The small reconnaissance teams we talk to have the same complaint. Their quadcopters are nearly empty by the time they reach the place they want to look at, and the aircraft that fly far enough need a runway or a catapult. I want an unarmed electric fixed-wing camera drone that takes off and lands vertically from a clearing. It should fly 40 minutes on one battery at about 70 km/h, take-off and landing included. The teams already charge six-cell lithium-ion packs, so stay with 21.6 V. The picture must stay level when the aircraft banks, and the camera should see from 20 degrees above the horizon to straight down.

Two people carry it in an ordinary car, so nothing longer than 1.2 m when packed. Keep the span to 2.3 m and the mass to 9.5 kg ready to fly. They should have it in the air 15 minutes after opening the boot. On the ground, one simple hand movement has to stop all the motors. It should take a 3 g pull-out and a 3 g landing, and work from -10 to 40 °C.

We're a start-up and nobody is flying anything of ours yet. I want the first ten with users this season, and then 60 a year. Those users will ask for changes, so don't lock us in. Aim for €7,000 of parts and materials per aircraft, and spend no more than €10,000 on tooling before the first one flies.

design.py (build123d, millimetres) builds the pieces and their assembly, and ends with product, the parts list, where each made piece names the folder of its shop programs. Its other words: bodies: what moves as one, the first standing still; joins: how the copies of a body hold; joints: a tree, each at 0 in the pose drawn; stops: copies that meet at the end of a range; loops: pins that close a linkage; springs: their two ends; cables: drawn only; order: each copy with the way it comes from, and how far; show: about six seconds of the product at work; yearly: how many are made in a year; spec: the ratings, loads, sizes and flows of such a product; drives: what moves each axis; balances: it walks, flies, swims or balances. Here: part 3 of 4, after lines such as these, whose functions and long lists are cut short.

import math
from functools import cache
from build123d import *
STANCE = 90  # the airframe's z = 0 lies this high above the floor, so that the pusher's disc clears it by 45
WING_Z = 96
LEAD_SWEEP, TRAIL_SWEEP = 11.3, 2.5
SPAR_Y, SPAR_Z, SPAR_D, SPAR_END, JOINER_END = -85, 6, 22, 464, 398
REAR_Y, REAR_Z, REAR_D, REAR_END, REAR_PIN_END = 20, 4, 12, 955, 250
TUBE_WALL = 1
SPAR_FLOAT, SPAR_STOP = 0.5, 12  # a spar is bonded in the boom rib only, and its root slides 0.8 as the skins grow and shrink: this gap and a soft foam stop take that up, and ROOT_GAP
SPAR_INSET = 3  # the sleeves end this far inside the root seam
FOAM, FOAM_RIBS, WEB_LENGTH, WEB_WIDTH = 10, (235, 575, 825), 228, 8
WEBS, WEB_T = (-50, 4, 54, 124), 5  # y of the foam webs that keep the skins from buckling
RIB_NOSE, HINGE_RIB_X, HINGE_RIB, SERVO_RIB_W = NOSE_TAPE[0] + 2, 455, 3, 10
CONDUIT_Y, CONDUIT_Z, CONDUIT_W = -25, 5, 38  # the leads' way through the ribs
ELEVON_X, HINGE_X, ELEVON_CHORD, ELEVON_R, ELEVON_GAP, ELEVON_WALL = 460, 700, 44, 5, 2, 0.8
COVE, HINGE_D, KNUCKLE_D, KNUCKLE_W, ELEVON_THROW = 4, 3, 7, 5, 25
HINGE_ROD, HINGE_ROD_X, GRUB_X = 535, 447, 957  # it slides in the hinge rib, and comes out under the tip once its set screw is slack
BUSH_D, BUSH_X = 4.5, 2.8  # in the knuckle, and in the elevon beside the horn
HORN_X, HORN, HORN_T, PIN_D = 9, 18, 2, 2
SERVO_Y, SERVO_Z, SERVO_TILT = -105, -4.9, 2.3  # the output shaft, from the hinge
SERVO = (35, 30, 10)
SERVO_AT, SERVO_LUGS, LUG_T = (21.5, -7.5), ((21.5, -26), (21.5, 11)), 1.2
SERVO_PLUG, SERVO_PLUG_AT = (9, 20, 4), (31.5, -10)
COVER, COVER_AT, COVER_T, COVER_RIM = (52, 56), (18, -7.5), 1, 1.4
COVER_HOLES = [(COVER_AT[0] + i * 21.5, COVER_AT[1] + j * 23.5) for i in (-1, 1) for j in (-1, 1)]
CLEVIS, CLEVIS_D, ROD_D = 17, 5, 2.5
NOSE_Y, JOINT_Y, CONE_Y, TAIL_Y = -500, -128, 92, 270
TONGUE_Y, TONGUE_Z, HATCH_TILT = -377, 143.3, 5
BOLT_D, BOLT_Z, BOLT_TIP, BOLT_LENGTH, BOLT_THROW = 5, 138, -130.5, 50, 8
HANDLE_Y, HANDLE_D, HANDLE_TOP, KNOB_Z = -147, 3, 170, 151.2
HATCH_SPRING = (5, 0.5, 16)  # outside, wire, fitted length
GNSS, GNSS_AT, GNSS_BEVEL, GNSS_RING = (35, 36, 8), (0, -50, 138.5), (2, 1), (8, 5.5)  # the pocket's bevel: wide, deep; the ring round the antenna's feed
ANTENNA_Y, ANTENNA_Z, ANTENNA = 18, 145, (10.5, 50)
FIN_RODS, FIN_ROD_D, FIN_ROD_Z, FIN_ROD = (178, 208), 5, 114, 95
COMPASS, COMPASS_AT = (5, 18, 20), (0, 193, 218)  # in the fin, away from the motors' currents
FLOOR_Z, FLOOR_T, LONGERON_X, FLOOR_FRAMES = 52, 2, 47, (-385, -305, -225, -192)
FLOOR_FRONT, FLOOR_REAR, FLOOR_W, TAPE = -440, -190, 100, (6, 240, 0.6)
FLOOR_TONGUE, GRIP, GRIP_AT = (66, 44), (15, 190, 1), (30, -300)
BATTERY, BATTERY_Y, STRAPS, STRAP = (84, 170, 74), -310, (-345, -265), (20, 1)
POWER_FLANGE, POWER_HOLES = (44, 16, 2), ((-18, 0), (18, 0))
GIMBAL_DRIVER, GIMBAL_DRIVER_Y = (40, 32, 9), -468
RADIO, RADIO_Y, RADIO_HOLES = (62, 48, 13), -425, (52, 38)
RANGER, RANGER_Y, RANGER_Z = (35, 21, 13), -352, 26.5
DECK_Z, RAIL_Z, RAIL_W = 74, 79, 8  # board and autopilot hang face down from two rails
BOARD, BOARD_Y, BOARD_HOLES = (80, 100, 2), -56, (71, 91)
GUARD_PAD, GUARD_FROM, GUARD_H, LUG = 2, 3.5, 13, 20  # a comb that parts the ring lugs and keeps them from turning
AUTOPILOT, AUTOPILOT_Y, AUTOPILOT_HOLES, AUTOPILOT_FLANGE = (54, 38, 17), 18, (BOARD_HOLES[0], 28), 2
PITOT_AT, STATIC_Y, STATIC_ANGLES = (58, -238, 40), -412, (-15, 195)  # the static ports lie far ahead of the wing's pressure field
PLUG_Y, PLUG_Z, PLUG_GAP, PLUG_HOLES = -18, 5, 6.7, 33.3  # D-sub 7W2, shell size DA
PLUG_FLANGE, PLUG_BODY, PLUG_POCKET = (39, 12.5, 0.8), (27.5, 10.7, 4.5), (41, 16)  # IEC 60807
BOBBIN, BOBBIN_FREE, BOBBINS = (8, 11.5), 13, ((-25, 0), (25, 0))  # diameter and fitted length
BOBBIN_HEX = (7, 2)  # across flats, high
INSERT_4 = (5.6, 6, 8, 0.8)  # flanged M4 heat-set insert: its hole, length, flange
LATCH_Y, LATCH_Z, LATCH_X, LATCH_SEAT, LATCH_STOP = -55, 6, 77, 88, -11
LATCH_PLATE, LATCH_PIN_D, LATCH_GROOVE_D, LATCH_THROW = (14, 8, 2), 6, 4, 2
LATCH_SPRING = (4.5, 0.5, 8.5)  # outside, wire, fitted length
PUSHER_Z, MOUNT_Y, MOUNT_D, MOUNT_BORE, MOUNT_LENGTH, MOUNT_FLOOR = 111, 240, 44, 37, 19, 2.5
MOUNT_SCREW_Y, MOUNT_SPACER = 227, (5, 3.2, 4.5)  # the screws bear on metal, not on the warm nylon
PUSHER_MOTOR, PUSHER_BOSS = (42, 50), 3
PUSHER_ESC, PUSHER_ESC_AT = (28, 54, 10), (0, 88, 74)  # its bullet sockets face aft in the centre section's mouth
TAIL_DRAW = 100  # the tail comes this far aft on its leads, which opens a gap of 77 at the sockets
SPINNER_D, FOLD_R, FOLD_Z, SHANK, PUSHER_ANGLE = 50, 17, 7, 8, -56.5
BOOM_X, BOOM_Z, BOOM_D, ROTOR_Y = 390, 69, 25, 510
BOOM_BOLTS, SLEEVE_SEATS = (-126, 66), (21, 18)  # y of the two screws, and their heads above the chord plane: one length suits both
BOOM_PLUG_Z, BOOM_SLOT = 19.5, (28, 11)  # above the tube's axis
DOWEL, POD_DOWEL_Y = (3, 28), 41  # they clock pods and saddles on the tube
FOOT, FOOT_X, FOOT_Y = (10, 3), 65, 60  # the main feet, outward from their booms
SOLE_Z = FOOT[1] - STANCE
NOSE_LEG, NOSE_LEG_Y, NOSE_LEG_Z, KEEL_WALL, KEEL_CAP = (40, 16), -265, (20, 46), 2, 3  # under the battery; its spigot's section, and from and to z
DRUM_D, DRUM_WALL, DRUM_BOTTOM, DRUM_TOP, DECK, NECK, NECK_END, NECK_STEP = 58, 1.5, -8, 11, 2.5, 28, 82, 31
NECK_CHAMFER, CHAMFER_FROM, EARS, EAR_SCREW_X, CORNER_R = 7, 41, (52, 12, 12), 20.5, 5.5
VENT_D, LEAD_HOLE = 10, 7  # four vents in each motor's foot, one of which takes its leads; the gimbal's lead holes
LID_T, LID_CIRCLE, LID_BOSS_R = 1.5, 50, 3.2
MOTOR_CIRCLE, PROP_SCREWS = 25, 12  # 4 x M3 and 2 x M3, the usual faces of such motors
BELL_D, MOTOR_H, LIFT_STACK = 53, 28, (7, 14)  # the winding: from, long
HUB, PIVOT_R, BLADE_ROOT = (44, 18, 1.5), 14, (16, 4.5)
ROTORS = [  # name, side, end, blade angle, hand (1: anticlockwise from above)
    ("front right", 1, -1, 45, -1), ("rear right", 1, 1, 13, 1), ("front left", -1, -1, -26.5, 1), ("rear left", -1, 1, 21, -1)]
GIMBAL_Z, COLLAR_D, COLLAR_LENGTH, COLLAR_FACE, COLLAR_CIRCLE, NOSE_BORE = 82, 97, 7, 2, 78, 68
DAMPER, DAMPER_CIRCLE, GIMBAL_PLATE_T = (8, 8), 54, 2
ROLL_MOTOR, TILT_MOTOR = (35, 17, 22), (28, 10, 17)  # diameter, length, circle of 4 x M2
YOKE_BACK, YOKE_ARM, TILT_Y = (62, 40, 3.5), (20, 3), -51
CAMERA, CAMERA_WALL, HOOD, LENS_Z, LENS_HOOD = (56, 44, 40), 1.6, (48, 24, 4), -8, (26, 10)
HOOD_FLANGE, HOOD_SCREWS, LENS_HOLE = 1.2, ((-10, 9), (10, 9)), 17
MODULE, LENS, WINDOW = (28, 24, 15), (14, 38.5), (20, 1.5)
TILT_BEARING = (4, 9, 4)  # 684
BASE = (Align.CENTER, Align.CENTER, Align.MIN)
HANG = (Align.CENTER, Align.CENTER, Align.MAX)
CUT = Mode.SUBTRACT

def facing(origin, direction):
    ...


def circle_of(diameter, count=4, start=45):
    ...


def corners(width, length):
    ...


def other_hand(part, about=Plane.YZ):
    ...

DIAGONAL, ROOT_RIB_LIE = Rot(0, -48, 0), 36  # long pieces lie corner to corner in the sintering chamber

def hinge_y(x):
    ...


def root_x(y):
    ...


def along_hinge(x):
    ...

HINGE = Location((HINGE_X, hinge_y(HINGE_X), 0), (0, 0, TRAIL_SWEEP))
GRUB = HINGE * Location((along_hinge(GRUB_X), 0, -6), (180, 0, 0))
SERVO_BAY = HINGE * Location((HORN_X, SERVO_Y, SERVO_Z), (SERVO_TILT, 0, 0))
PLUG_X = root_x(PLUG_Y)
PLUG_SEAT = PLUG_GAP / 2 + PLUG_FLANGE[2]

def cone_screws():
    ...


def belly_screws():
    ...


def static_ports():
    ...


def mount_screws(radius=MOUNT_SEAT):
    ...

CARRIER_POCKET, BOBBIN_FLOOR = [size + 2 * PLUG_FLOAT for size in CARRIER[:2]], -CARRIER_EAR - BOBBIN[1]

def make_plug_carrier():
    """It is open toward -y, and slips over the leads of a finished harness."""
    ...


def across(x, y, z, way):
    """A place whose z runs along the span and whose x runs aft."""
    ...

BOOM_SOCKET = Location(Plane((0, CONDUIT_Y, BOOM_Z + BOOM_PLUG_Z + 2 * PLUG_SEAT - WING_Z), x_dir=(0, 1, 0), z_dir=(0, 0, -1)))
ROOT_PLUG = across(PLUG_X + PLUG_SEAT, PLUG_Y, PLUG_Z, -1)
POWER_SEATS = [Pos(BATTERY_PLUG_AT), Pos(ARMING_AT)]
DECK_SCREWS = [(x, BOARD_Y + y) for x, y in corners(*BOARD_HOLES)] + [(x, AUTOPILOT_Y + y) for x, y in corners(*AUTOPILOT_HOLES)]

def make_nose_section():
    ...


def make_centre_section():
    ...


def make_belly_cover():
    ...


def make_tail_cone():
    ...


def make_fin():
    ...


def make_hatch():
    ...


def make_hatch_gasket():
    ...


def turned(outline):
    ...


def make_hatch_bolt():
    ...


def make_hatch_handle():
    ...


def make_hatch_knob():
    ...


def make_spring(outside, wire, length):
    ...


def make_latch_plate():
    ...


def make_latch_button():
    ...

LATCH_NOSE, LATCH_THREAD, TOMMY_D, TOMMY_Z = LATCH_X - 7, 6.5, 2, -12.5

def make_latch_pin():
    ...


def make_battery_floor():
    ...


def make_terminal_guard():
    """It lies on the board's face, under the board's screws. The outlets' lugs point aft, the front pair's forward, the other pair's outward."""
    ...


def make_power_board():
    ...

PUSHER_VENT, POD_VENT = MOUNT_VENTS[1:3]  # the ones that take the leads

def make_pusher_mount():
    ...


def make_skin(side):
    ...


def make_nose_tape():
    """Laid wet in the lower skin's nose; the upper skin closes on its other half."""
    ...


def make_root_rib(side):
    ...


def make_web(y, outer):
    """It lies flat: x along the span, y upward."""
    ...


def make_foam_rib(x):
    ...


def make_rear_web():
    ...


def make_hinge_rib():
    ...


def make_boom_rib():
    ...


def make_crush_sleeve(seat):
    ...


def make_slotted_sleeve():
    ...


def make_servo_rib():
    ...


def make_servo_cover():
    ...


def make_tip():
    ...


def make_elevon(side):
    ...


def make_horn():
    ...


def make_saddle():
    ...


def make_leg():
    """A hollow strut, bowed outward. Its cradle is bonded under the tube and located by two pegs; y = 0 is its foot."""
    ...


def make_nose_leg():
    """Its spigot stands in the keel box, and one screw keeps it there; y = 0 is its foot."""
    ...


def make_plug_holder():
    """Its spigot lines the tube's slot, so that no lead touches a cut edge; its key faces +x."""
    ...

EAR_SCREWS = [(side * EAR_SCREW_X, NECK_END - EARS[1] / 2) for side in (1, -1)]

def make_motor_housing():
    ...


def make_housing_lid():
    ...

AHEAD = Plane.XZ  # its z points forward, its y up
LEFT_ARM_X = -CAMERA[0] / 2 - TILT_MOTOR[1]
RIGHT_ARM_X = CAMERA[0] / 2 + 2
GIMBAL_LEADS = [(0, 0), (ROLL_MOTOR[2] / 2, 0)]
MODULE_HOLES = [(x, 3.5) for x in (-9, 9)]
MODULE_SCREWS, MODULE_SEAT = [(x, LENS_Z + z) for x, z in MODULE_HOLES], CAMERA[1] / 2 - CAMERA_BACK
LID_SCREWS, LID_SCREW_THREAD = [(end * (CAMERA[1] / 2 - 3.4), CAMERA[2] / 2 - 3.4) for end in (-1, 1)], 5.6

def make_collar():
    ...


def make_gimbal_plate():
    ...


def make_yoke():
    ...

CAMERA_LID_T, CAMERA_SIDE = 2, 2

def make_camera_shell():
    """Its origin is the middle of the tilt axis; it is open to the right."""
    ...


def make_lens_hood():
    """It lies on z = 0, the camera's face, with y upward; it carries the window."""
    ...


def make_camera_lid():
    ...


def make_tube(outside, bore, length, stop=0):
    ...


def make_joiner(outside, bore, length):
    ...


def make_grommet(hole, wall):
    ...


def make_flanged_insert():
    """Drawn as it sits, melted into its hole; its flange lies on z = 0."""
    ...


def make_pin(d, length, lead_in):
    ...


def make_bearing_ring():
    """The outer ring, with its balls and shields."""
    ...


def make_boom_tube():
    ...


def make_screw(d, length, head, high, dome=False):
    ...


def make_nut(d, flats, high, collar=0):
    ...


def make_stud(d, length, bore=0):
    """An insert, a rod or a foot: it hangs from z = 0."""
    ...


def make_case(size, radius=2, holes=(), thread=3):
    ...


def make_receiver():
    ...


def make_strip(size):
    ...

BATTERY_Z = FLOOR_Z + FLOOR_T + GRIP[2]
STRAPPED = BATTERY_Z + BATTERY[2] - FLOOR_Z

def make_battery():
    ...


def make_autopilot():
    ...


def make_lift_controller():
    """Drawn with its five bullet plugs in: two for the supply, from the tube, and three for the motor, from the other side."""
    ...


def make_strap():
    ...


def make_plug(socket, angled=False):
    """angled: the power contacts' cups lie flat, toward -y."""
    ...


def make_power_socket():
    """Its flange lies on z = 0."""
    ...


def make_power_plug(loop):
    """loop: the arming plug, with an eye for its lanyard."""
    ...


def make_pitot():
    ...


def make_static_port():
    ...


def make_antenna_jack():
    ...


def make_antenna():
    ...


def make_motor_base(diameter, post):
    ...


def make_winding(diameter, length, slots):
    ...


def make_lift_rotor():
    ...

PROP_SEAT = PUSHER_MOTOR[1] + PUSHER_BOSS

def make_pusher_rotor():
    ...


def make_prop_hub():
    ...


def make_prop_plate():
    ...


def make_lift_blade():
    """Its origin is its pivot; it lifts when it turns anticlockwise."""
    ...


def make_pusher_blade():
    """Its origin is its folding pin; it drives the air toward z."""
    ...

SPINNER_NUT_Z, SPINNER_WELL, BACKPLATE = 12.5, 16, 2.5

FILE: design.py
def make_spinner():
    r = SPINNER_D / 2
    with BuildPart() as p:
        with BuildSketch(Plane.XZ):
            with BuildLine():
                Polyline((SPINNER_WELL / 2, 34), (SPINNER_WELL / 2, SPINNER_NUT_Z), (3, SPINNER_NUT_Z), (3, BACKPLATE), (r, BACKPLATE), (r, 4))
                RadiusArc((r, 4), (SPINNER_WELL / 2, 34), -36)
            make_face()
        revolve(axis=Axis.Z)
        with PolarLocations(FOLD_R, 3):
            with Locations((-SHANK / 2, 0, FOLD_Z - SHANK / 2)):
                Box(20, SHANK + 0.3, 40, align=(Align.MIN, Align.CENTER, Align.MIN), mode=CUT)
            with Locations((0, 0, FOLD_Z)):
                Cylinder(1.5, 38, rotation=(90, 0, 0), mode=CUT)
    return p.part


def make_gimbal_stator(size):
    d, length, circle = size
    with BuildPart() as p:
        Cylinder(d / 2, 3.5, align=BASE)
        Cylinder(d / 2 - 2.3, length - 3.8, align=BASE)
        Hole(4)
        with Locations(*circle_of(circle)):
            Cylinder(1, 3.5, align=BASE, mode=CUT)
    return p.part


def make_gimbal_rotor(size):
    d, length, circle = size
    with BuildPart() as p:
        add(turned([(2.75, 0.5), (3.97, 0.5), (3.97, length - 3.5), (d / 2 - 2, length - 3.5), (d / 2 - 2, 3.8), (d / 2, 3.8), (d / 2, length), (2.75, length)]))
        with Locations(*[(x, y, length) for x, y in circle_of(circle)]):
            Hole(1, 3.5)
    return p.part


def make_damper(diameter, length):
    with BuildPart() as p:
        Cylinder(diameter / 2, length, align=BASE)
        Cylinder(1.5, 4, align=HANG)
        with Locations((0, 0, length)):
            Hole(1.5, 4.5)
    return p.part


def make_bobbin():
    """Drawn as it sits, pressed to its fitted length. A socket turns it in by its hexagon."""
    with BuildPart() as p:
        add(make_damper(*BOBBIN))
        with BuildSketch(Plane.XY.offset(BOBBIN[1])):
            Circle(BOBBIN[0])
            RegularPolygon(BOBBIN_HEX[0] / 2, 6, major_radius=False, mode=CUT)
        extrude(amount=-BOBBIN_HEX[1], mode=CUT)
    return p.part


def make_camera_module():
    with BuildPart() as p:
        add(make_case((MODULE[0], MODULE[2], MODULE[1]), 2, MODULE_HOLES, 2))
        with Locations((0, 0, MODULE[1] - 1)):
            Cylinder(LENS[0] / 2, LENS[1] - MODULE[1] + 1, align=BASE)
    return p.part


def make_servo_case():
    """Its origin is the middle of the output arm's hub."""
    with BuildPart() as p:
        with Locations(SERVO_AT):
            Box(*SERVO)
        chamfer(p.edges().filter_by(Axis.X), 1)
        with BuildSketch():
            with Locations(SERVO_AT):
                SlotCenterToCenter(SERVO_LUGS[1][1] - SERVO_LUGS[0][1], 5.4, rotation=90)
            with Locations(*SERVO_LUGS):
                Circle(1.2, mode=CUT)
        extrude(amount=LUG_T / 2, both=True)
        with Locations(across(0, 0, 0, 1)):
            Cylinder(2.53, 10, align=BASE, mode=CUT)
    return p.part


def make_servo_arm():
    with BuildPart() as p:
        with BuildSketch(Plane.YZ):
            Circle(4)
            with Locations((0, -HORN / 2)):
                SlotCenterToCenter(HORN, 5.5, rotation=90)
            with Locations((0, -HORN)):
                Circle(PIN_D / 2 + 0.025, mode=CUT)
        extrude(amount=HORN_T / 2, both=True)
        with Locations(across(0, 0, 0, 1)):
            Cylinder(2.5, 9.9, align=BASE)
    return p.part


def make_clevis():
    """Its origin is its pin, and the rod leaves along z."""
    with BuildPart() as p:
        with Locations((0, 0, -3)):
            Box(CLEVIS_D + 1, CLEVIS_D - 1, 13, align=BASE)
            Cylinder(CLEVIS_D / 2 - 0.25, CLEVIS + 3, align=BASE)
            Box(HORN_T + 0.2, CLEVIS_D, 11.5, align=BASE, mode=CUT)
        Cylinder(PIN_D / 2 + 0.015, 10, rotation=(0, 90, 0), mode=CUT)
        with Locations((0, 0, CLEVIS)):
            Hole(ROD_D / 2, 8)
    return p.part


def make_clevis_pin():
    """Its origin is the middle of the clevis; the groove takes a DIN 6799 clip of size 1.5."""
    r, cheek = PIN_D / 2, (CLEVIS_D + 1) / 2
    return turned([(0, cheek + 0.8), (1.6, cheek + 0.8), (1.6, cheek), (r, cheek), (r, -cheek - 0.05), (0.75, -cheek - 0.05), (0.75, -cheek - 0.5),
                   (r, -cheek - 0.5), (r, -cheek - 1), (r - 0.3, -cheek - 1.3), (0, -cheek - 1.3)])


def make_clip():
    with BuildPart() as p:
        with BuildSketch():
            Circle(2)
            Circle(0.75, mode=CUT)
            Rectangle(3, 1.28, align=(Align.MIN, Align.CENTER), mode=CUT)
        extrude(amount=0.4)
    return p.part


# ---------------------------------------------------------------- where the pieces go
SIDES = (1, -1)  # right, left
WING = Pos(0, 0, WING_Z)
GIMBAL = Pos(0, NOSE_Y, GIMBAL_Z)
CAMERA_AT = GIMBAL * Pos(0, TILT_Y, 0)
BOARD_AT, AUTOPILOT_AT = (Location((0, y, DECK_Z), (0, 180, 0)) for y in (BOARD_Y, AUTOPILOT_Y))
BATTERY_PLUG, ARMING_PLUG = (seat * Pos(0, 0, POWER_FLANGE[2]) for seat in POWER_SEATS)
MOUNT_AT = Location(Plane((0, MOUNT_Y, PUSHER_Z), x_dir=(1, 0, 0), z_dir=(0, 1, 0)))
SPINNER_AT = MOUNT_AT * Pos(0, 0, PROP_SEAT) * Rot(0, 0, PUSHER_ANGLE)
FOLD_PINS = [SPINNER_AT * Rot(0, 0, 120 * k) * Pos(FOLD_R, 0, FOLD_Z) for k in range(3)]
HOUSINGS = [Location((side * BOOM_X, end * ROTOR_Y, BOOM_Z), (0, 0, 90 + 90 * end)) for _, side, end, _, _ in ROTORS]
MOTORS = [place * Pos(0, 0, DRUM_TOP) for place in HOUSINGS]
HUBS = [Location(place.position + (0, 0, MOTOR_H), (0, 0, rotor[3])) for place, rotor in zip(MOTORS, ROTORS)]
BLADE_PINS = [[hub * Rot(0, 0, turn) * Pos(PIVOT_R, 0, HUB[2] + BLADE_ROOT[1] / 2) for turn in (0, 180)] for hub in HUBS]
SADDLES = [Pos(side * BOOM_X, y, BOOM_Z) for side in SIDES for y in BOOM_BOLTS]
ROLL_AT = GIMBAL * Location(AHEAD.offset(-DAMPER[1]))
TILT_AT = CAMERA_AT * across(LEFT_ARM_X, 0, 0, 1)
DOWN, FLIP = (0, 0, -1), Rot(180, 0, 0)


def handed(place, side, keep="z"):
    """The left-hand twin of a place, for a piece that is the same on both sides."""
    plane = Plane(place)
    origin, x, y, z = (Vector(side * v.X, v.Y, v.Z) for v in (plane.origin, plane.x_dir, plane.y_dir, plane.z_dir))
    return Location(Plane(origin, x_dir=x, z_dir=z if keep == "z" else x.cross(y)))


def both(*places, keep="z"):
    return [handed(place, side, keep) for side in SIDES for place in places]


def each(places, spots, z=0.0, turn=Location()):
    return [place * Pos(x, y, z) * turn for place in places for x, y in spots]


def rib_place(x, thick):
    return [WING * Location(Plane.YZ.offset(side * x - thick / 2)) for side in SIDES]


def web_place(y):
    """The left wing's web is the right one turned over."""
    return [WING * Location(Plane((0, y + side * WEB_T / 2, 0), x_dir=(side, 0, 0), z_dir=(0, -side, 0))) for side in SIDES]


def outboard(side):
    return Rot(0, 0, 90 - 90 * side)


SERVO_ARM = WING * HINGE * Pos(HORN_X, SERVO_Y, SERVO_Z)
ARM_PIN, HORN_PIN = (SERVO_ARM * Pos(0, 0, -HORN)).position, (WING * HINGE * Pos(HORN_X, 0, -HORN)).position
ROD_WAY, ROD_LENGTH = (HORN_PIN - ARM_PIN).normalized(), 85
CLEVISES = [Location(Plane(pin, x_dir=Plane(HINGE).x_dir, z_dir=ROD_WAY * way)) for pin, way in ((ARM_PIN, 1), (HORN_PIN, -1))]
ROOT_SOCKETS = both(across(PLUG_X - PLUG_SEAT, PLUG_Y, WING_Z + PLUG_Z, 1))

ROOT_PLUGS = both(WING * ROOT_PLUG)
BOOM_SOCKETS = [Pos(side * BOOM_X, 0, WING_Z) * BOOM_SOCKET * outboard(side) for side in SIDES]
BOOM_PLUGS = [Location((side * BOOM_X, CONDUIT_Y, BOOM_Z + BOOM_PLUG_Z), (0, 0, 90 * side)) for side in SIDES]
CARRIERS = [ROOT_PLUGS[0], BOOM_SOCKETS[0], ROOT_PLUGS[1], BOOM_SOCKETS[1]]
CAMERA_FACE = CAMERA_AT * Location(AHEAD.offset(CAMERA[1] / 2))
PLUG_SCREWS = [(-PLUG_HOLES / 2, 0), (PLUG_HOLES / 2, 0)]
LATCH_TOP = WING_Z + LATCH_Z + LATCH_PLATE[1]

if __name__ == "__main__":
    button_6, button_8, button_10, button_12 = (make_screw(3, length, 5.7, 1.65, True) for length in (6, 8, 10, 12))
    cap_2, long_cap_2, cap_3 = make_screw(2, 5, 3.8, 2), make_screw(2, 6, 3.8, 2), make_screw(3, 6, 5.5, 3)
    tapping, insert, insert_4 = make_screw(2.2, 6.5, 4.2, 1.8, True), make_stud(4, 4, 3), make_flanged_insert()
    plug, bearing, clevis, dowel = make_plug(False), make_tube(11, 5, 5), make_clevis(), make_pin(*DOWEL, 0.3)
    housing, lid, saddle, controller, grommet = make_motor_housing(), make_housing_lid(), make_saddle(), make_lift_controller(), make_grommet(VENT_D, DECK)
    lift_base, lift_winding, lift_rotor = make_motor_base(40, 20.5), make_winding(46, LIFT_STACK[1], 18), make_lift_rotor()
    blade, other_blade, pusher_blade = make_lift_blade(), other_hand(make_lift_blade(), Plane.XZ), make_pusher_blade()
    pivots, seats = [(-PIVOT_R, 0), (PIVOT_R, 0)], [(0, -PROP_SCREWS / 2), (0, PROP_SCREWS / 2)]
    plate_z = HUB[2] + BLADE_ROOT[1]
    assembly = Compound(children=[
        Location() * make_nose_section(),  # Nose section-1
        Location() * make_centre_section(),  # Centre section-1
        Location() * make_belly_cover(),  # Belly cover-1
        *[place * Pos(0, 0, -1.6) * insert for place in belly_screws()],  # Belly insert
        *[place * Pos(0, 0, -0.25) * button_6 for place in belly_screws()],  # Belly screw
        Location() * make_tail_cone(),  # Tail cone-1
        Location() * make_fin(),  # Fin-1
        *[Pos(0, y, FIN_ROD_Z) * make_tube(FIN_ROD_D, 3, FIN_ROD) for y in FIN_RODS],  # Fin rod
        Pos(COMPASS_AT) * make_case(COMPASS, 1),  # Compass-1
        *[place * Pos(0, 0, -1.8) * insert for place in cone_screws()],  # Cone insert
        *[place * Pos(0, 0, -0.25) * button_6 for place in cone_screws()],  # Cone screw
        Location() * make_hatch(),  # Hatch-1
        Location() * make_hatch_gasket(),  # Hatch gasket-1
        Location((0, BOLT_TIP, BOLT_Z), (-90, 0, 0)) * make_hatch_bolt(),  # Hatch bolt-1
        Pos(0, HANDLE_Y, HANDLE_TOP) * make_hatch_handle(),  # Hatch handle-1
        Pos(0, HANDLE_Y, KNOB_Z) * make_hatch_knob(),  # Hatch knob-1
        facing((0, BOLT_TIP - BOLT_LENGTH, BOLT_Z), (0, -1, 0)) * make_spring(*HATCH_SPRING),  # Hatch spring-1
        Pos(0, 0, FLOOR_Z) * make_battery_floor(),  # Battery floor-1
        *[Pos(side * LONGERON_X, (FLOOR_FRONT + FLOOR_REAR) / 2, FLOOR_Z) * make_strip(TAPE) for side in SIDES],  # Floor tape
        *[Pos(side * GRIP_AT[0], GRIP_AT[1], BATTERY_Z) * make_strip(GRIP) for side in SIDES],  # Battery grip
        Pos(0, BATTERY_Y, BATTERY_Z) * make_battery(),  # Battery-1
        *[Pos(0, y, FLOOR_Z + STRAPPED / 2) * make_strap() for y in STRAPS],  # Battery strap
        Pos(0, RADIO_Y, FLOOR_Z + FLOOR_T) * make_case(RADIO, 3, corners(*RADIO_HOLES)),  # Mesh radio-1
        *[place * button_6 for place in each([Pos(0, RADIO_Y, FLOOR_Z)], corners(*RADIO_HOLES), turn=FLIP)],  # Radio screw
        Pos(0, GIMBAL_DRIVER_Y, FLOOR_Z + FLOOR_T) * make_case(GIMBAL_DRIVER),  # Gimbal driver-1
        Pos(0, RANGER_Y, RANGER_Z) * make_case(RANGER),  # Rangefinder-1
        *[Pos(x, y, DECK_Z) * FLIP * insert for x, y in DECK_SCREWS],  # Rail insert
        BOARD_AT * make_power_board(),  # Power board-1
        BOARD_AT * Pos(0, 0, BOARD[2]) * make_terminal_guard(),  # Terminal guard-1
        *[place * button_8 for place in each([BOARD_AT], corners(*BOARD_HOLES), BOARD[2] + GUARD_PAD)],  # Board screw
        AUTOPILOT_AT * make_autopilot(),  # Autopilot-1
        *[place * button_6 for place in each([AUTOPILOT_AT], corners(*AUTOPILOT_HOLES), AUTOPILOT_FLANGE)],  # Autopilot screw
        Pos(GNSS_AT) * make_receiver(),  # Satellite receiver-1
        Pos(0, ANTENNA_Y, ANTENNA_Z) * make_antenna_jack(),  # Antenna jack-1
        Pos(0, ANTENNA_Y, ANTENNA_Z + 1.5) * make_antenna(),  # Antenna-1
        *[place * insert for place in each(POWER_SEATS, POWER_HOLES)],  # Power socket insert
        *[place * button_6 for place in each(POWER_SEATS, POWER_HOLES, POWER_FLANGE[2])],  # Power socket screw
        POWER_SEATS[0] * make_power_socket(),  # Battery socket-1
        BATTERY_PLUG * make_power_plug(False),  # Battery plug-1
        POWER_SEATS[1] * make_power_socket(),  # Arming socket-1
        ARMING_PLUG * make_power_plug(True),  # Arming plug-1
        across(*PITOT_AT, 1) * make_pitot(),  # Airspeed probe-1
        *[place * make_static_port() for place in static_ports()],  # Static port
        across(SPAR_INSET - root_x(SPAR_Y), SPAR_Y, WING_Z + SPAR_Z, 1) * make_tube(SPAR_D, SPAR_D - 2 * TUBE_WALL, 2 * (root_x(SPAR_Y) - SPAR_INSET)),  # Joiner sleeve-1
        across(SPAR_INSET - root_x(REAR_Y), REAR_Y, WING_Z + REAR_Z, 1) * make_tube(REAR_D, REAR_D - 2 * TUBE_WALL, 2 * (root_x(REAR_Y) - SPAR_INSET)),  # Pin sleeve-1
        across(-JOINER_END, SPAR_Y, WING_Z + SPAR_Z, 1) * make_joiner(SPAR_D - 2 * TUBE_WALL - 0.06, 17, 2 * JOINER_END),  # Wing joiner-1
        across(-REAR_PIN_END, REAR_Y, WING_Z + REAR_Z, 1) * make_joiner(REAR_D - 2 * TUBE_WALL - 0.06, 8, 2 * REAR_PIN_END),  # Rear pin-1
        *[across(side * LATCH_X - LATCH_PLATE[2] / 2, LATCH_Y, WING_Z + LATCH_Z, 1) * make_latch_plate() for side in SIDES],  # Latch plate
        *[Pos(side * LATCH_X, LATCH_Y, WING_Z + LATCH_Z - 23) * make_latch_button() for side in SIDES],  # Latch button
        *[Pos(side * LATCH_X, LATCH_Y, LATCH_TOP) * make_spring(*LATCH_SPRING) for side in SIDES],  # Latch spring
        *[place * make_screw(2.2, 9.5, 4.2, 1.8, True) for place in both(across(LATCH_X + 4, LATCH_Y, WING_Z + LATCH_Z + LATCH_STOP, 1))],  # Latch stop screw
        *[place * make_latch_pin() for place in both(across(LATCH_NOSE, LATCH_Y, WING_Z + LATCH_Z, -1))],  # Latch pin
        *[place * insert_4 for place in both(across(LATCH_SEAT + INSERT_4[1], LATCH_Y, WING_Z + LATCH_Z, 1))],  # Latch insert
        *[place * make_plug(True) for place in ROOT_SOCKETS],  # Root socket
        *[place * make_plug(True, angled=True) for place in BOOM_SOCKETS],  # Boom socket
        *[place * plug for place in ROOT_PLUGS + BOOM_PLUGS],  # Plug
        *[place * tapping for place in each(ROOT_SOCKETS + BOOM_SOCKETS, PLUG_SCREWS, PLUG_FLANGE[2])],  # Socket screw
        *[place * tapping for place in each(ROOT_PLUGS + BOOM_PLUGS, PLUG_SCREWS, PLUG_FLANGE[2])],  # Plug screw
        *[place * make_plug_carrier() for place in CARRIERS],  # Plug carrier
        *[place * insert for place in each(CARRIERS, BOBBINS, BOBBIN_FLOOR)],  # Bobbin insert
        *[place * make_bobbin() for place in each(CARRIERS, BOBBINS, BOBBIN_FLOOR)],  # Plug bobbin
        *[place * button_6 for place in each(CARRIERS, BOBBINS)],  # Carrier screw
        Pos(0, NOSE_LEG_Y) * make_nose_leg(),  # Nose leg-1
        Pos(0, NOSE_LEG_Y, NOSE_LEG_Z[1]) * insert,  # Leg insert-1
        Pos(0, NOSE_LEG_Y, NOSE_LEG_Z[1] + KEEL_CAP) * button_6,  # Leg screw-1
        # Pusher
        MOUNT_AT * make_pusher_mount(),  # Pusher mount-1
        *[place * make_tube(*MOUNT_SPACER) for place in mount_screws(MOUNT_D / 2)],  # Mount spacer
        *[place * button_8 for place in mount_screws()],  # Mount screw
        *[place * cap_3 for place in each([MOUNT_AT], circle_of(MOTOR_CIRCLE), -MOUNT_FLOOR, FLIP)],  # Pusher motor screw
        MOUNT_AT * make_motor_base(PUSHER_MOTOR[0], 44),  # Pusher motor base-1
        MOUNT_AT * Pos(0, 0, 8) * make_winding(35, 34, 12),  # Pusher motor stator-1
        *[MOUNT_AT * Pos(0, 0, z) * bearing for z in (1, 39)],  # Pusher motor bearing
        MOUNT_AT * make_pusher_rotor(),  # Pusher motor rotor-1
        Pos(PUSHER_ESC_AT) * make_case(PUSHER_ESC),  # Pusher controller-1
        SPINNER_AT * make_tube(SPINNER_D, 6, BACKPLATE),  # Pusher backplate-1
        SPINNER_AT * make_spinner(),  # Pusher hub-1
        SPINNER_AT * Pos(0, 0, SPINNER_NUT_Z) * make_nut(6, 10, 5.2, 1.8),  # Pusher nut-1
        *[place * Location((0, 14, 0), (90, 0, 0)) * make_tube(3, 0, 28) for place in FOLD_PINS],  # Pusher blade pin
        *[place * pusher_blade for place in FOLD_PINS],  # Pusher blade
        # Wings
        WING * make_skin(1),  # Right upper skin-1
        WING * make_skin(-1),  # Right lower skin-1
        WING * other_hand(make_skin(1)),  # Left upper skin-1
        WING * other_hand(make_skin(-1)),  # Left lower skin-1
        WING * make_nose_tape(),  # Right nose tape-1
        WING * other_hand(make_nose_tape()),  # Left nose tape-1
        WING * Rot(0, 0, -ROOT_RIB_LIE) * make_root_rib(1),  # Right root rib-1
        WING * Rot(0, 0, ROOT_RIB_LIE) * make_root_rib(-1),  # Left root rib-1
        *[place * make_tube(SPAR_D, SPAR_D - 2 * TUBE_WALL, SPAR_END - root_x(SPAR_Y) - 2, JOINER_END + SPAR_FLOAT - root_x(SPAR_Y) - 2) for place in both(across(root_x(SPAR_Y) + 2, SPAR_Y, WING_Z + SPAR_Z, 1))],  # Main spar
        *[place * make_tube(REAR_D, REAR_D - 2 * TUBE_WALL, REAR_END - root_x(REAR_Y) - 2, REAR_PIN_END + SPAR_FLOAT - root_x(REAR_Y) - 2) for place in both(across(root_x(REAR_Y) + 2, REAR_Y, WING_Z + REAR_Z, 1))],  # Rear spar
        *[place * make_foam_rib(FOAM_RIBS[0]) for place in rib_place(FOAM_RIBS[0], FOAM)],  # Inner rib
        *[place * make_foam_rib(FOAM_RIBS[1]) for place in rib_place(FOAM_RIBS[1], FOAM)],  # Middle rib
        *[place * make_foam_rib(FOAM_RIBS[2]) for place in rib_place(FOAM_RIBS[2], FOAM)],  # Outer rib
        *[place * make_hinge_rib() for place in rib_place(HINGE_RIB_X + HINGE_RIB / 2, HINGE_RIB)],  # Hinge rib
        *[place * make_rear_web() for place in both(*[WING * HINGE * Pos(x * (WEB_LENGTH / 2 + 7), -COVE - 2 - WEB_WIDTH / 2, -FOAM / 2) for x in (-1, 1)])],  # Rear web
        *[place * make_web(WEBS[0], False) for place in web_place(WEBS[0])],  # Inner first web
        *[place * make_web(WEBS[1], False) for place in web_place(WEBS[1])],  # Inner second web
        *[place * make_web(WEBS[2], False) for place in web_place(WEBS[2])],  # Inner third web
        *[place * make_web(WEBS[3], False) for place in web_place(WEBS[3])],  # Inner fourth web
        *[place * make_web(WEBS[0], True) for place in web_place(WEBS[0])],  # Outer first web
        *[place * make_web(WEBS[1], True) for place in web_place(WEBS[1])],  # Outer second web
        *[place * make_web(WEBS[2], True) for place in web_place(WEBS[2])],  # Outer third web
        *[place * make_web(WEBS[3], True) for place in web_place(WEBS[3])],  # Outer fourth web
        Pos(BOOM_X, 0, WING_Z) * make_boom_rib(),  # Right boom rib-1
        Pos(-BOOM_X, 0, WING_Z) * other_hand(make_boom_rib()),  # Left boom rib-1
        *[Pos(side * BOOM_X, BOOM_BOLTS[0], WING_Z) * FLIP * make_crush_sleeve(SLEEVE_SEATS[0]) for side in SIDES],  # Front crush sleeve
        *[Pos(side * BOOM_X, BOOM_BOLTS[1], WING_Z) * FLIP * make_slotted_sleeve() for side in SIDES],  # Rear crush sleeve
        WING * make_servo_rib(),  # Right servo rib-1
        WING * other_hand(make_servo_rib()),  # Left servo rib-1
        WING * make_tip(),  # Right tip-1
        WING * other_hand(make_tip()),  # Left tip-1
        WING * HINGE * DIAGONAL.inverse() * make_elevon(1),  # Right elevon-1
        Location((-HINGE_X, hinge_y(HINGE_X), WING_Z), (0, 0, -TRAIL_SWEEP)) * DIAGONAL.inverse() * make_elevon(-1),  # Left elevon-1
        *[place * make_pin(HINGE_D, HINGE_ROD, 0.5) for place in both(WING * HINGE * across(along_hinge(HINGE_ROD_X), 0, 0, 1))],  # Hinge rod
        *[place * insert for place in both(WING * GRUB)],  # Hinge insert
        *[place * Pos(0, 0, -0.5) * make_stud(3, 4) for place in both(WING * GRUB)],  # Hinge set screw
        *[place * make_tube(BUSH_D, HINGE_D + 0.04, KNUCKLE_W) for place in both(*[WING * HINGE * across(x, 0, 0, 1) for x in (-KNUCKLE_W / 2, BUSH_X)])],  # Hinge bush
        *[place * Pos(0, 0, -HORN_T / 2) * make_horn() for place in both(WING * HINGE * across(HORN_X, 0, 0, 1), keep="y")],  # Horn
        *[place * make_servo_case() for place in both(WING * SERVO_BAY, keep="y")],  # Servo case
        *[place * make_servo_arm() for place in both(SERVO_ARM)],  # Servo arm
        *[place * make_strip(SERVO_PLUG) for place in both(WING * SERVO_BAY * Pos(*SERVO_PLUG_AT, SERVO[2] / 2 + SERVO_PLUG[2]))],  # Servo plug
        *[place * tapping for place in both(*each([WING * SERVO_BAY], SERVO_LUGS, -LUG_T / 2, FLIP))],  # Servo screw
        *[place * Pos(0, 0, -COVER_T / 2) * make_servo_cover() for place in both(WING * SERVO_BAY * Pos(0, 0, -(SERVO[2] + COVER_T) / 2), keep="y")],  # Servo cover
        *[place * tapping for place in both(*each([WING * SERVO_BAY], COVER_HOLES, -SERVO[2] / 2 - COVER_T, FLIP))],  # Cover screw
        *[place * clevis for place in both(*CLEVISES)],  # Clevis
        *[place * Rot(0, 90, 0) * make_clevis_pin() for place in both(*CLEVISES)],  # Clevis pin
        *[place * Rot(0, 90, 0) * Pos(0, 0, -3.47) * make_clip() for place in both(*CLEVISES)],  # Clevis clip
        *[place * Pos(0, 0, CLEVIS) * make_nut(ROD_D, 5, 2) for place in both(*CLEVISES)],  # Clevis locknut
        *[place * make_stud(ROD_D, ROD_LENGTH) for place in both(facing((ARM_PIN + HORN_PIN + ROD_WAY * ROD_LENGTH) / 2, ROD_WAY))],  # Pushrod
        # Booms
        *[Pos(side * BOOM_X, 0, BOOM_Z) * make_boom_tube() for side in SIDES],  # Boom tube
        *[Pos(side * BOOM_X, CONDUIT_Y, BOOM_Z) * outboard(side) * make_plug_holder() for side in SIDES],  # Plug holder
        *[place * saddle for place in SADDLES],  # Saddle
        *[place * across(-DOWEL[1] / 2, 0, 0, 1) * dowel for place in SADDLES],  # Saddle dowel
        Pos(BOOM_X, FOOT_Y, BOOM_Z) * make_leg(),  # Right leg-1
        Pos(-BOOM_X, FOOT_Y, BOOM_Z) * other_hand(make_leg()),  # Left leg-1
        *[Pos(x, y, SOLE_Z) * make_stud(*FOOT) for x, y in ((BOOM_X + FOOT_X, FOOT_Y), (-BOOM_X - FOOT_X, FOOT_Y), (0, NOSE_LEG_Y))],  # Foot
        *[Pos(side * BOOM_X, y, WING_Z + seat) * make_screw(5, 30, 8.5, 5) for side in SIDES for y, seat in zip(BOOM_BOLTS, SLEEVE_SEATS)],  # Boom screw
        *[place * housing for place in HOUSINGS],  # Motor housing
        *[place * Pos(0, POD_DOWEL_Y, -DOWEL[1] / 2) * dowel for place in HOUSINGS],  # Pod dowel
        *[place * button_12 for place in each(HOUSINGS, EAR_SCREWS, EARS[2] / 2)],  # Clamp screw
        *[place * Pos(0, 0, DRUM_BOTTOM - LID_T) * lid for place in HOUSINGS],  # Housing lid
        *[place * make_screw(2.5, 6, 4.7, 1.5, True) for place in each(HOUSINGS, circle_of(LID_CIRCLE), DRUM_BOTTOM - LID_T, FLIP)],  # Lid screw
        *[place * Pos(0, 0, DRUM_BOTTOM) * controller for place in HOUSINGS],  # Lift controller
        *[place * cap_3 for place in each(MOTORS, circle_of(MOTOR_CIRCLE), -DECK, FLIP)],  # Lift motor screw
        *[place * grommet for place in each(MOTORS, [POD_VENT], -DECK, FLIP) + each([MOUNT_AT], [PUSHER_VENT], -MOUNT_FLOOR, FLIP)],  # Motor grommet
        *[place * lift_base for place in MOTORS],  # Lift motor base
        *[place * Pos(0, 0, LIFT_STACK[0]) * lift_winding for place in MOTORS],  # Lift motor stator
        *[place * Pos(0, 0, z) * bearing for place in MOTORS for z in (1, 15.5)],  # Lift motor bearing
        *[place * Pos(0, 0, -MOTOR_H) * lift_rotor for place in HUBS],  # Lift motor rotor
        *[place * make_prop_hub() for place in HUBS],  # Propeller hub
        *[place * Pos(0, 0, plate_z) * make_prop_plate() for place in HUBS],  # Propeller plate
        *[place * blade for pair, rotor in zip(BLADE_PINS, ROTORS) if rotor[4] > 0 for place in pair],  # Anticlockwise blade
        *[place * other_blade for pair, rotor in zip(BLADE_PINS, ROTORS) if rotor[4] < 0 for place in pair],  # Clockwise blade
        *[place * button_6 for place in each(HUBS, pivots, plate_z + HUB[2])],  # Blade screw
        *[place * button_12 for place in each(HUBS, seats, plate_z + HUB[2])],  # Propeller screw
        # Gimbal
        GIMBAL * make_collar(),  # Nose collar-1
        *[place * insert for place in each([GIMBAL * Location(AHEAD)], circle_of(COLLAR_CIRCLE))],  # Collar insert
        *[place * button_10 for place in each([GIMBAL * Location(AHEAD)], circle_of(COLLAR_CIRCLE), COLLAR_LENGTH - 1.5)],  # Collar screw
        *[place * insert for place in each([GIMBAL * Location(AHEAD)], circle_of(DAMPER_CIRCLE, start=0), turn=FLIP)],  # Damper insert
        *[place * make_damper(*DAMPER) for place in each([GIMBAL * Location(AHEAD)], circle_of(DAMPER_CIRCLE, start=0), turn=FLIP)],  # Damper
        *[place * button_6 for place in each([ROLL_AT], circle_of(DAMPER_CIRCLE, start=0), -GIMBAL_PLATE_T, FLIP)],  # Damper screw
        ROLL_AT * FLIP * make_gimbal_plate(),  # Gimbal plate-1
        *[place * make_grommet(LEAD_HOLE, GIMBAL_PLATE_T) for place in each([ROLL_AT], GIMBAL_LEADS, -GIMBAL_PLATE_T, FLIP)],  # Gimbal grommet
        ROLL_AT * make_gimbal_stator(ROLL_MOTOR),  # Roll motor stator-1
        ROLL_AT * make_gimbal_rotor(ROLL_MOTOR),  # Roll motor rotor-1
        *[place * cap_2 for place in each([ROLL_AT], circle_of(ROLL_MOTOR[2]), -GIMBAL_PLATE_T, FLIP)],  # Roll stator screw
        *[place * cap_2 for place in each([ROLL_AT], circle_of(ROLL_MOTOR[2]), ROLL_MOTOR[1] + YOKE_BACK[2] - 1)],  # Roll rotor screw
        GIMBAL * make_yoke(),  # Yoke-1
        TILT_AT * make_gimbal_stator(TILT_MOTOR),  # Tilt motor stator-1
        TILT_AT * make_gimbal_rotor(TILT_MOTOR),  # Tilt motor rotor-1
        *[place * cap_2 for place in each([TILT_AT], circle_of(TILT_MOTOR[2]), 1 - YOKE_ARM[1], FLIP)],  # Tilt stator screw
        *[place * cap_2 for place in each([TILT_AT], circle_of(TILT_MOTOR[2]), TILT_MOTOR[1] + CAMERA_SIDE)],  # Tilt rotor screw
        CAMERA_AT * across(RIGHT_ARM_X, 0, 0, 1) * make_bearing_ring(),  # Tilt bearing outer ring-1
        CAMERA_AT * across(RIGHT_ARM_X, 0, 0, 1) * make_tube(5.6, TILT_BEARING[0], TILT_BEARING[2]),  # Tilt bearing inner ring-1
        CAMERA_AT * across(RIGHT_ARM_X + TILT_BEARING[2], 0, 0, 1) * make_screw(4, 12, 7, 4),  # Tilt axle screw-1
        CAMERA_AT * across(CAMERA[0] / 2, 0, 0, 1) * make_tube(5.6, 4.1, RIGHT_ARM_X - CAMERA[0] / 2),  # Axle spacer-1
        CAMERA_AT * across(CAMERA[0] / 2 - 1 - INSERT_4[1], 0, 0, -1) * insert_4,  # Axle insert-1
        CAMERA_AT * make_camera_shell(),  # Camera shell-1
        TILT_AT * Pos(0, 0, TILT_MOTOR[1] + CAMERA_SIDE) * make_grommet(LEAD_HOLE, CAMERA_SIDE),  # Gimbal grommet-3
        CAMERA_AT * make_camera_lid(),  # Camera lid-1
        *[place * long_cap_2 for place in each([CAMERA_AT * across(CAMERA[0] / 2 - 0.8, 0, 0, 1)], LID_SCREWS)],  # Camera lid screw
        CAMERA_AT * Location(AHEAD.offset(-MODULE_SEAT)) * Pos(0, LENS_Z) * make_camera_module(),  # Camera module-1
        *[place * long_cap_2 for place in each([CAMERA_AT * Location(AHEAD)], MODULE_SCREWS, -CAMERA[1] / 2, FLIP)],  # Module screw
        CAMERA_FACE * make_lens_hood(),  # Lens hood-1
        *[place * make_screw(2, 4, 3.8, 2) for place in each([CAMERA_FACE], HOOD_SCREWS, HOOD_FLANGE)],  # Hood screw
        CAMERA_FACE * Pos(0, LENS_Z, LENS_HOOD[1] - WINDOW[1] - 2) * make_tube(WINDOW[0], 0, WINDOW[1]),  # Camera window-1
    ])
    assembly.position = (0, 0, STANCE)


# ---------------------------------------------------------------- the product
GREY, BLACK, ANODISED = "#71838a paint", "black plastic", "#16161a anodised"


def made(name, material, finish, **more):
    return {name: {"folder": name.lower().replace(" ", "_"), "material": material, "finish": finish, **more}}


def unit(what, **parts):
    """The parts of one bought unit: name=(material, finish, grams[, threads])."""
    return {name.replace("_", " "): {"bought": what, **dict(zip(("material", "finish", "grams", "threads"), facts))} for name, facts in parts.items()}


def standard(what, *names, finish="blackened steel"):
    return {name: {"bought": what, "finish": finish} for name in names}


def tapped(d, spots, z0, z1, male=False):
    pitch = {2: 0.4, 2.5: 0.45, 3: 0.5, 4: 0.7, 6: 1, 6.35: 0.706}[d]
    return [{"male": male, "d": d, "pitch": pitch, "from": [x, y, z0], "to": [x, y, z1]} for x, y in spots]


def carbon(outside, bore, length):
    """Roll-wrapped tube at 1.55 g/cm3."""
    return "carbon fibre", "#1c1c1e plastic", round(math.pi / 4 * (outside**2 - bore**2) * length * 1.55e-3, 1)


def n(name, *numbers):
    return [f"{name}-{k}" for k in numbers or (1,)]


def nth(name, k, count):
    """The k-th set (from 1) of count copies."""
    return n(name, *range((k - 1) * count + 1, k * count + 1))


def xyz(v):
    return [round(c, 4) for c in (v.position if isinstance(v, Location) else Vector(v))]


def standing(v):
    """A point of the airframe, measured from the floor."""
    return xyz(Vector(xyz(v)) + (0, 0, STANCE))


def put(copies, way=None, travel=30, **more):
    return {"put": copies, **({"from": xyz(way), "travel": travel} if way is not None else {}), **more}


def one_by_one(name, places, first=1, travel=20):
    return [put(n(name, first + k), Plane(place).z_dir, travel) for k, place in enumerate(places)]


def join(how, piece, others):
    return [[piece, other, how] for other in others]


UP, AFT, FORE = (0, 0, 1), (0, 1, 0), (0, -1, 0)
HANDS = [(1, 1, "Right"), (2, -1, "Left")]
CENTRE = [(0, 0)]
FLANGED_INSERT = ("brass", "brass", 0.9, tapped(4, CENTRE, INSERT_4[3], -INSERT_4[1]))
ALUMINIUM, PLY, LAMINATE = "aluminium 6061-T6", "plywood", "phenolic laminate"


def lift_blades(k):
    hand = ROTORS[k - 1][4]
    return nth("Anticlockwise blade" if hand > 0 else "Clockwise blade", sum(rotor[4] == hand for rotor in ROTORS[:k]), 2)


def hinge_way(side):
    return Plane(handed(HINGE, side)).x_dir


WEB_NAMES = [f"{where} {which} web" for where in ("Inner", "Outer") for which in ("first", "second", "third", "fourth")]


def webs(k):
    return [f"{name}-{k}" for name in WEB_NAMES]


def carrier_steps(k, plug, screws):
    seat = Plane(CARRIERS[k - 1])
    return {"group": f"floating plug {k}", "steps": [put(plug), put(n("Plug carrier", k), seat.y_dir), put(screws, seat.z_dir)]}

def wing_steps(k, side, hand):
    """The harness is soldered and tested on the bench. Its root plug goes in at the boom rib's opening, on a draw cord, and comes out at the root;
    a second cord takes the servo's lead outward. The carriers go on outside the wing, and the slack lies in the conduit."""
    out, inward, under = (side, 0, 0), (-side, 0, 0), Plane(handed(SERVO_BAY * FLIP, side)).z_dir
    rod, root, boom = Vector(side * ROD_WAY.X, ROD_WAY.Y, ROD_WAY.Z), 2 * k - 1, 2 * k
    return [
        carrier_steps(root, n("Plug", k), nth("Plug screw", k, 2)), carrier_steps(boom, n("Boom socket", k), nth("Socket screw", k + 2, 2)),
        {"group": f"{hand} boom rib", "steps": [put(n(f"{hand} boom rib")), put(nth("Bobbin insert", boom, 2), DOWN, 40), put(nth("Plug bobbin", boom, 2), DOWN, 40)]},
        {"group": f"{hand} elevon", "steps": [
            put(n(f"{hand} elevon")), put(n("Horn", k), DOWN), put(n("Hinge bush", 2 * k), path=[xyz(hinge_way(side) * -(BUSH_X + KNUCKLE_W / 2)), [0, -20, 0]])]},
        {"group": f"{hand} pushrod", "steps": [
            put(n("Pushrod", k)), put(n("Clevis locknut", 2 * k - 1), -rod), put(n("Clevis locknut", 2 * k), rod),
            put(n("Clevis", 2 * k - 1), -rod), put(n("Clevis", 2 * k), rod)]},
        {"group": f"{hand} tip", "steps": [put(n(f"{hand} tip")), put(n("Hinge insert", k), DOWN)]},
        {"group": f"{hand} wing", "steps": [
            put(n(f"{hand} root rib")), put(n("Latch insert", k), out), put(nth("Bobbin insert", root, 2), inward), put(nth("Plug bobbin", root, 2), inward),
            put(n("Main spar", k) + n("Rear spar", k), out, 40),
            *[put(rib, out, 760) for rib in (n("Inner rib", k), [f"@{hand} boom rib"], n("Hinge rib", k), n("Middle rib", k), n(f"{hand} servo rib"), n("Outer rib", k))],
            put(n("Hinge bush", 2 * k - 1), hinge_way(side), 10), put(n(f"{hand} lower skin"), DOWN, 50), put(webs(k) + nth("Rear web", k, 2), UP, 45),
            put(n(f"{hand} nose tape"), UP), put(n(f"{hand} upper skin"), UP, 50),
            put(n("Front crush sleeve", k) + n("Rear crush sleeve", k), UP), put([f"@{hand} tip"], out),
            put([f"@{hand} elevon"], path=[[-side * 0.3, 7, 0], [0, 60, 0]]),
            put(n("Hinge rod", k), hinge_way(side), HINGE_ROD + 30), put(n("Hinge set screw", k), DOWN),
            put(n("Servo plug", k), under), put(n("Servo case", k) + n("Servo arm", k), under), put(nth("Servo screw", k, 2), under),
            put(n("Servo cover", k), under), put(nth("Cover screw", k, 4), under),
            put([f"@{hand} pushrod"], DOWN), put(nth("Clevis pin", k, 2), hinge_way(side), 10),
            put(n("Clevis clip", 2 * k - 1), rod, 6), put(n("Clevis clip", 2 * k), -rod, 6),
            put([f"@floating plug {boom}"], DOWN, 40), put(nth("Carrier screw", boom, 2), DOWN),
            put([f"@floating plug {root}"], inward), put(nth("Carrier screw", root, 2), inward), put(n("Latch pin", k), inward)]}]


def pod_steps(k):
    return [
        {"group": f"lid {k}", "steps": [put(n("Housing lid", k)), put(n("Lift controller", k), UP)]},
        {"group": f"pod {k}", "steps": [
            put(n("Motor housing", k)), put(n("Pod dowel", k), UP, 35), put(n("Motor grommet", k), DOWN),
            put(n("Lift motor base", k) + n("Lift motor stator", k) + nth("Lift motor bearing", k, 2) + n("Lift motor rotor", k), UP),
            put(nth("Lift motor screw", k, 4), DOWN, 40)]}]


def boom_steps(k, side, hand):
    """The lids go on last: their controllers are plugged in while they hang 30 below the pods."""
    front, rear = 2 * k - 1, 2 * k
    return [*pod_steps(front), *pod_steps(rear), {"group": f"boom {k}", "steps": [
        put(n("Boom tube", k)), put(n("Plug holder", k), UP), put(n("Plug", k + 2), UP), put(nth("Plug screw", k + 2, 2), UP),
        put(n("Saddle", front), FORE, 370), put(n("Saddle", rear), AFT, 430), put(nth("Saddle dowel", k, 2), (side, 0, 0), 35),
        put(n(f"{hand} leg"), DOWN), put(n("Foot", k), DOWN),
        put([f"@pod {front}"], FORE, 60), put([f"@pod {rear}"], AFT, 60), put(nth("Clamp screw", k, 4), UP),
        put([f"@lid {front}"], DOWN), put([f"@lid {rear}"], DOWN), put(nth("Lid screw", k, 8), DOWN)]}]


RIGHT, LEFT = (1, 0, 0), (-1, 0, 0)
HATCH_PIVOT = (0, TONGUE_Y, TONGUE_Z)
ORDER = [
    {"group": "camera lid", "steps": [put(n("Camera lid")), put(n("Axle insert"), LEFT)]},
    {"group": "lens hood", "steps": [put(n("Lens hood")), put(n("Camera window"), FORE)]},
    {"group": "camera", "steps": [
        put(n("Camera shell")), put(n("Gimbal grommet", 3), RIGHT, 60), put(n("Tilt motor rotor") + n("Tilt motor stator"), LEFT),
        put(nth("Tilt rotor screw", 1, 4), RIGHT, 60), put(n("Camera module"), RIGHT, 50), put(n("Module screw", 1, 2), AFT),
        put(["@camera lid"], RIGHT), put(n("Camera lid screw", 1, 2), RIGHT), put(["@lens hood"], FORE), put(n("Hood screw", 1, 2), FORE)]},
    {"group": "head", "steps": [
        put(n("Yoke")), put(n("Tilt bearing outer ring") + n("Tilt bearing inner ring"), RIGHT, 10),
        put(n("Roll motor rotor") + n("Roll motor stator"), AFT), put(nth("Roll rotor screw", 1, 4), FORE, 60),
        put(["@camera"], FORE, 60), put(nth("Tilt stator screw", 1, 4), LEFT), put(n("Axle spacer"), FORE), put(n("Tilt axle screw"), RIGHT)]},
    {"group": "gimbal", "steps": [
        put(n("Nose collar")), put(nth("Damper insert", 1, 4), AFT), put(nth("Damper", 1, 4), AFT), put(n("Gimbal plate"), AFT),
        put(nth("Damper screw", 1, 4) + n("Gimbal grommet", 1, 2), AFT), put(["@head"], FORE), put(nth("Roll stator screw", 1, 4), AFT)]},
    {"group": "floor", "steps": [
        put(n("Battery floor")), put(n("Mesh radio") + n("Gimbal driver") + n("Battery grip", 1, 2), UP),
        put(nth("Radio screw", 1, 4) + n("Floor tape", 1, 2), DOWN)]},
    {"group": "hatch", "steps": [
        put(n("Hatch")), put(n("Hatch spring"), AFT, 70), put(n("Hatch bolt"), AFT, 55), put(n("Hatch handle"), UP), put(n("Hatch knob"), UP)]},
    {"group": "pusher motor", "steps": [
        put(n("Pusher mount")), put(n("Motor grommet", 5), FORE),
        put(n("Pusher motor base") + n("Pusher motor stator") + n("Pusher motor bearing", 1, 2) + n("Pusher motor rotor"), AFT),
        put(nth("Pusher motor screw", 1, 4), FORE)]},
    {"group": "nose leg", "steps": [put(n("Nose leg")), put(n("Leg insert"), UP), put(n("Foot", 3), DOWN)]},
    {"group": "fin", "steps": [put(n("Fin")), put(n("Compass"), DOWN, 110)]},
    {"group": "tail", "steps": [
        put(n("Tail cone")), put(n("Fin rod", 1, 2), UP, 40), put(["@fin"], UP, 90),
        put(["@pusher motor"], AFT, 60), *one_by_one("Mount spacer", mount_screws()), *one_by_one("Mount screw", mount_screws())]},
    *[{"group": f"latch {k}", "steps": [put(n("Latch plate", k)), put(n("Latch button", k), DOWN), put(n("Latch spring", k), UP)]} for k in (1, 2)],
    {"group": "centre", "steps": [
        put(n("Centre section")), put(n("Joiner sleeve") + n("Pin sleeve"), RIGHT, 190), *one_by_one("Cone insert", cone_screws()),
        put(n("Satellite receiver") + n("Antenna jack"), UP), *one_by_one("Belly insert", belly_screws()), put(nth("Rail insert", 1, 8), DOWN, 60),
        put(n("Power socket insert", 3, 4), UP), put(n("Arming socket"), UP, 55), put(n("Power socket screw", 3, 4), UP), put(n("Pusher controller"), AFT, 60),
        *[step for k, side, _ in HANDS for step in (
            put([f"@latch {k}"], DOWN, 45), put(n("Latch stop screw", k) + n("Root socket", k), (side, 0, 0)), put(nth("Socket screw", k, 2), (side, 0, 0)))]]},
    *[step for hand in HANDS for step in wing_steps(*hand)], *[step for hand in HANDS for step in boom_steps(*hand)],
    put(n("Nose section")), put(nth("Collar insert", 1, 4), FORE), put(n("Power socket insert", 1, 2), UP, 80),
    put(n("Rangefinder"), DOWN), put(n("Airspeed probe"), RIGHT), *one_by_one("Static port", static_ports()),
    put(["@floor"], path=[[0, 0, 2], [0, 360, 0]]),
    put(n("Battery socket"), UP, 100), put(n("Power socket screw", 1, 2), UP, 80), put(n("Hatch gasket"), UP), put(["@centre"], AFT),
    put(n("Power board"), DOWN, 70), put(n("Terminal guard"), DOWN, 70), put(nth("Board screw", 1, 4), DOWN, 60),
    put(n("Autopilot"), DOWN, 70), put(nth("Autopilot screw", 1, 4), DOWN, 60),
    put(["@gimbal"], FORE), put(nth("Collar screw", 1, 4), FORE),
    put(["@tail"], AFT, TAIL_DRAW), *one_by_one("Cone screw", cone_screws()), put(n("Antenna"), UP),
    put(n("Belly cover"), DOWN), *one_by_one("Belly screw", belly_screws()),
    put(["@nose leg"], DOWN), put(n("Leg screw"), UP, 110), put(n("Wing joiner") + n("Rear pin"), RIGHT, 500),
    *[put([f"@{hand} wing"], (side, 0, 0), 330, aside={f"{name}-{k}": [0, 0, 1.3] for name in ("Latch plate", "Latch button")}) for k, side, hand in HANDS],
    put(["@boom 1"], DOWN), put(["@boom 2"], DOWN), put(nth("Boom screw", 1, 4), UP, 45),
    *[put(n("Propeller hub", k) + lift_blades(k) + n("Propeller plate", k), UP) for k in (1, 2, 3, 4)],
    put(nth("Blade screw", 1, 8) + nth("Propeller screw", 1, 8), UP),
    put(n("Pusher backplate") + n("Pusher hub") + n("Pusher blade pin", 1, 2, 3) + n("Pusher blade", 1, 2, 3), AFT), put(n("Pusher nut"), AFT),
    put(n("Battery"), path=[[0, 30, 0], [0, 0, 110]]), put(n("Battery strap", 1, 2), in_place="tied"),
    put(n("Battery plug"), UP, 80),
    put(["@hatch"], turn={"at": standing(HATCH_PIVOT), "axis": RIGHT, "angle": HATCH_TILT}, path=[[0, 6, 0.3], [0, 0, 40]]),
    put(n("Arming plug"), UP, 45)]

# Both skins are bonded to the boom, hinge and servo ribs too, with an elastic adhesive across BOND; only the joins whose faces meet are listed
# The spars are bonded in the boom rib alone and slide in the others, and the hinge rods are held at the tip alone: carbon doesn't grow with the skins
# Screws in metal take medium thread lock, as do the latch pins; the four boom screws, undone in the field, have a nylon patch
JOINS = [
    *join("glue", "Nose section-1", n("Centre section") + n("Floor tape", 1, 2) + n("Rangefinder") + n("Hatch gasket") + n("Airspeed probe") + n("Static port", 1, 2)),
    *join("press", "Nose section-1", nth("Collar insert", 1, 4) + n("Power socket insert", 1, 2)),
    ["Leg insert-1", "Nose leg-1", "press"], ["Foot-3", "Nose leg-1", "glue"],
    *join("glue", "Centre section-1", n("Joiner sleeve") + n("Pin sleeve") + n("Satellite receiver") + n("Antenna jack") + n("Pusher controller")),
    *join("press", "Centre section-1", nth("Cone insert", 1, 4) + nth("Belly insert", 1, 4) + nth("Rail insert", 1, 8) + n("Power socket insert", 3, 4)),
    *join("press", "Nose collar-1", nth("Damper insert", 1, 4)),
    *join("glue", "Tail cone-1", n("Fin") + n("Fin rod", 1, 2) + nth("Mount spacer", 1, 4)), *join("glue", "Fin-1", n("Fin rod", 1, 2) + n("Compass")),
    ["Arming plug-1", "Arming socket-1", "press"], ["Battery plug-1", "Battery socket-1", "press"], ["Gimbal driver-1", "Battery floor-1", "glue"],
    *join("tie", "Battery-1", n("Battery strap", 1, 2)), *join("glue", "Battery floor-1", n("Battery strap", 1, 2) + n("Floor tape", 1, 2) + n("Battery grip", 1, 2)),
    *join("glue", "Hatch handle-1", n("Hatch knob") + n("Hatch bolt")),
    ["Camera window-1", "Lens hood-1", "glue"], ["Axle insert-1", "Camera lid-1", "press"], ["Tilt bearing outer ring-1", "Yoke-1", "glue"],
    *join("press", "Gimbal plate-1", n("Gimbal grommet", 1, 2)), ["Gimbal grommet-3", "Camera shell-1", "press"], ["Motor grommet-5", "Pusher mount-1", "press"],
    *[pair for k in (1, 2, 3, 4) for pair in join("press", f"Motor housing-{k}", n("Motor grommet", k) + n("Pod dowel", k))],
    *[[f"Saddle dowel-{k}", f"Saddle-{k}", "press"] for k in (1, 2, 3, 4)],
    *[[f"Lift controller-{k}", f"Housing lid-{k}", "glue"] for k in (1, 2, 3, 4)],
    *[[f"{piece}-{k}", f"Boom tube-{(k + 1) // 2}", how] for k in (1, 2, 3, 4) for piece, how in (("Motor housing", "clamp"), ("Saddle", "glue"))]]
for k, _, hand in HANDS:
    foam = n("Inner rib", k) + n("Middle rib", k) + n("Outer rib", k) + webs(k) + nth("Rear web", k, 2)
    skins = foam + n(f"{hand} root rib") + n(f"{hand} nose tape") + n(f"{hand} tip")
    JOINS += [
        *join("glue", f"{hand} boom rib-1", n("Main spar", k) + n("Rear spar", k) + n("Front crush sleeve", k) + n("Rear crush sleeve", k)),
        *join("glue", f"{hand} lower skin-1", skins + n(f"{hand} boom rib") + n(f"{hand} servo rib")),
        *join("glue", f"{hand} upper skin-1", skins + n(f"{hand} lower skin")),
        *join("glue", f"Hinge rib-{k}", webs(k)[4:]), *join("glue", f"{hand} servo rib-1", webs(k)[4:]),
        *join("glue", f"{hand} leg-1", n("Boom tube", k) + n("Foot", k)),
        *join("press", f"{hand} root rib-1", nth("Bobbin insert", 2 * k - 1, 2)), *join("press", f"{hand} boom rib-1", nth("Bobbin insert", 2 * k, 2)),
        [f"Hinge insert-{k}", f"{hand} tip-1", "press"],
        [f"Horn-{k}", f"{hand} elevon-1", "glue"], [f"Latch insert-{k}", f"{hand} root rib-1", "press"],
        [f"Latch button-{k}", f"Latch plate-{k}", "glue"], [f"Plug holder-{k}", f"Boom tube-{k}", "glue"],
        [f"Hinge bush-{2 * k - 1}", f"{hand} servo rib-1", "glue"], [f"Hinge bush-{2 * k}", f"{hand} elevon-1", "glue"]]
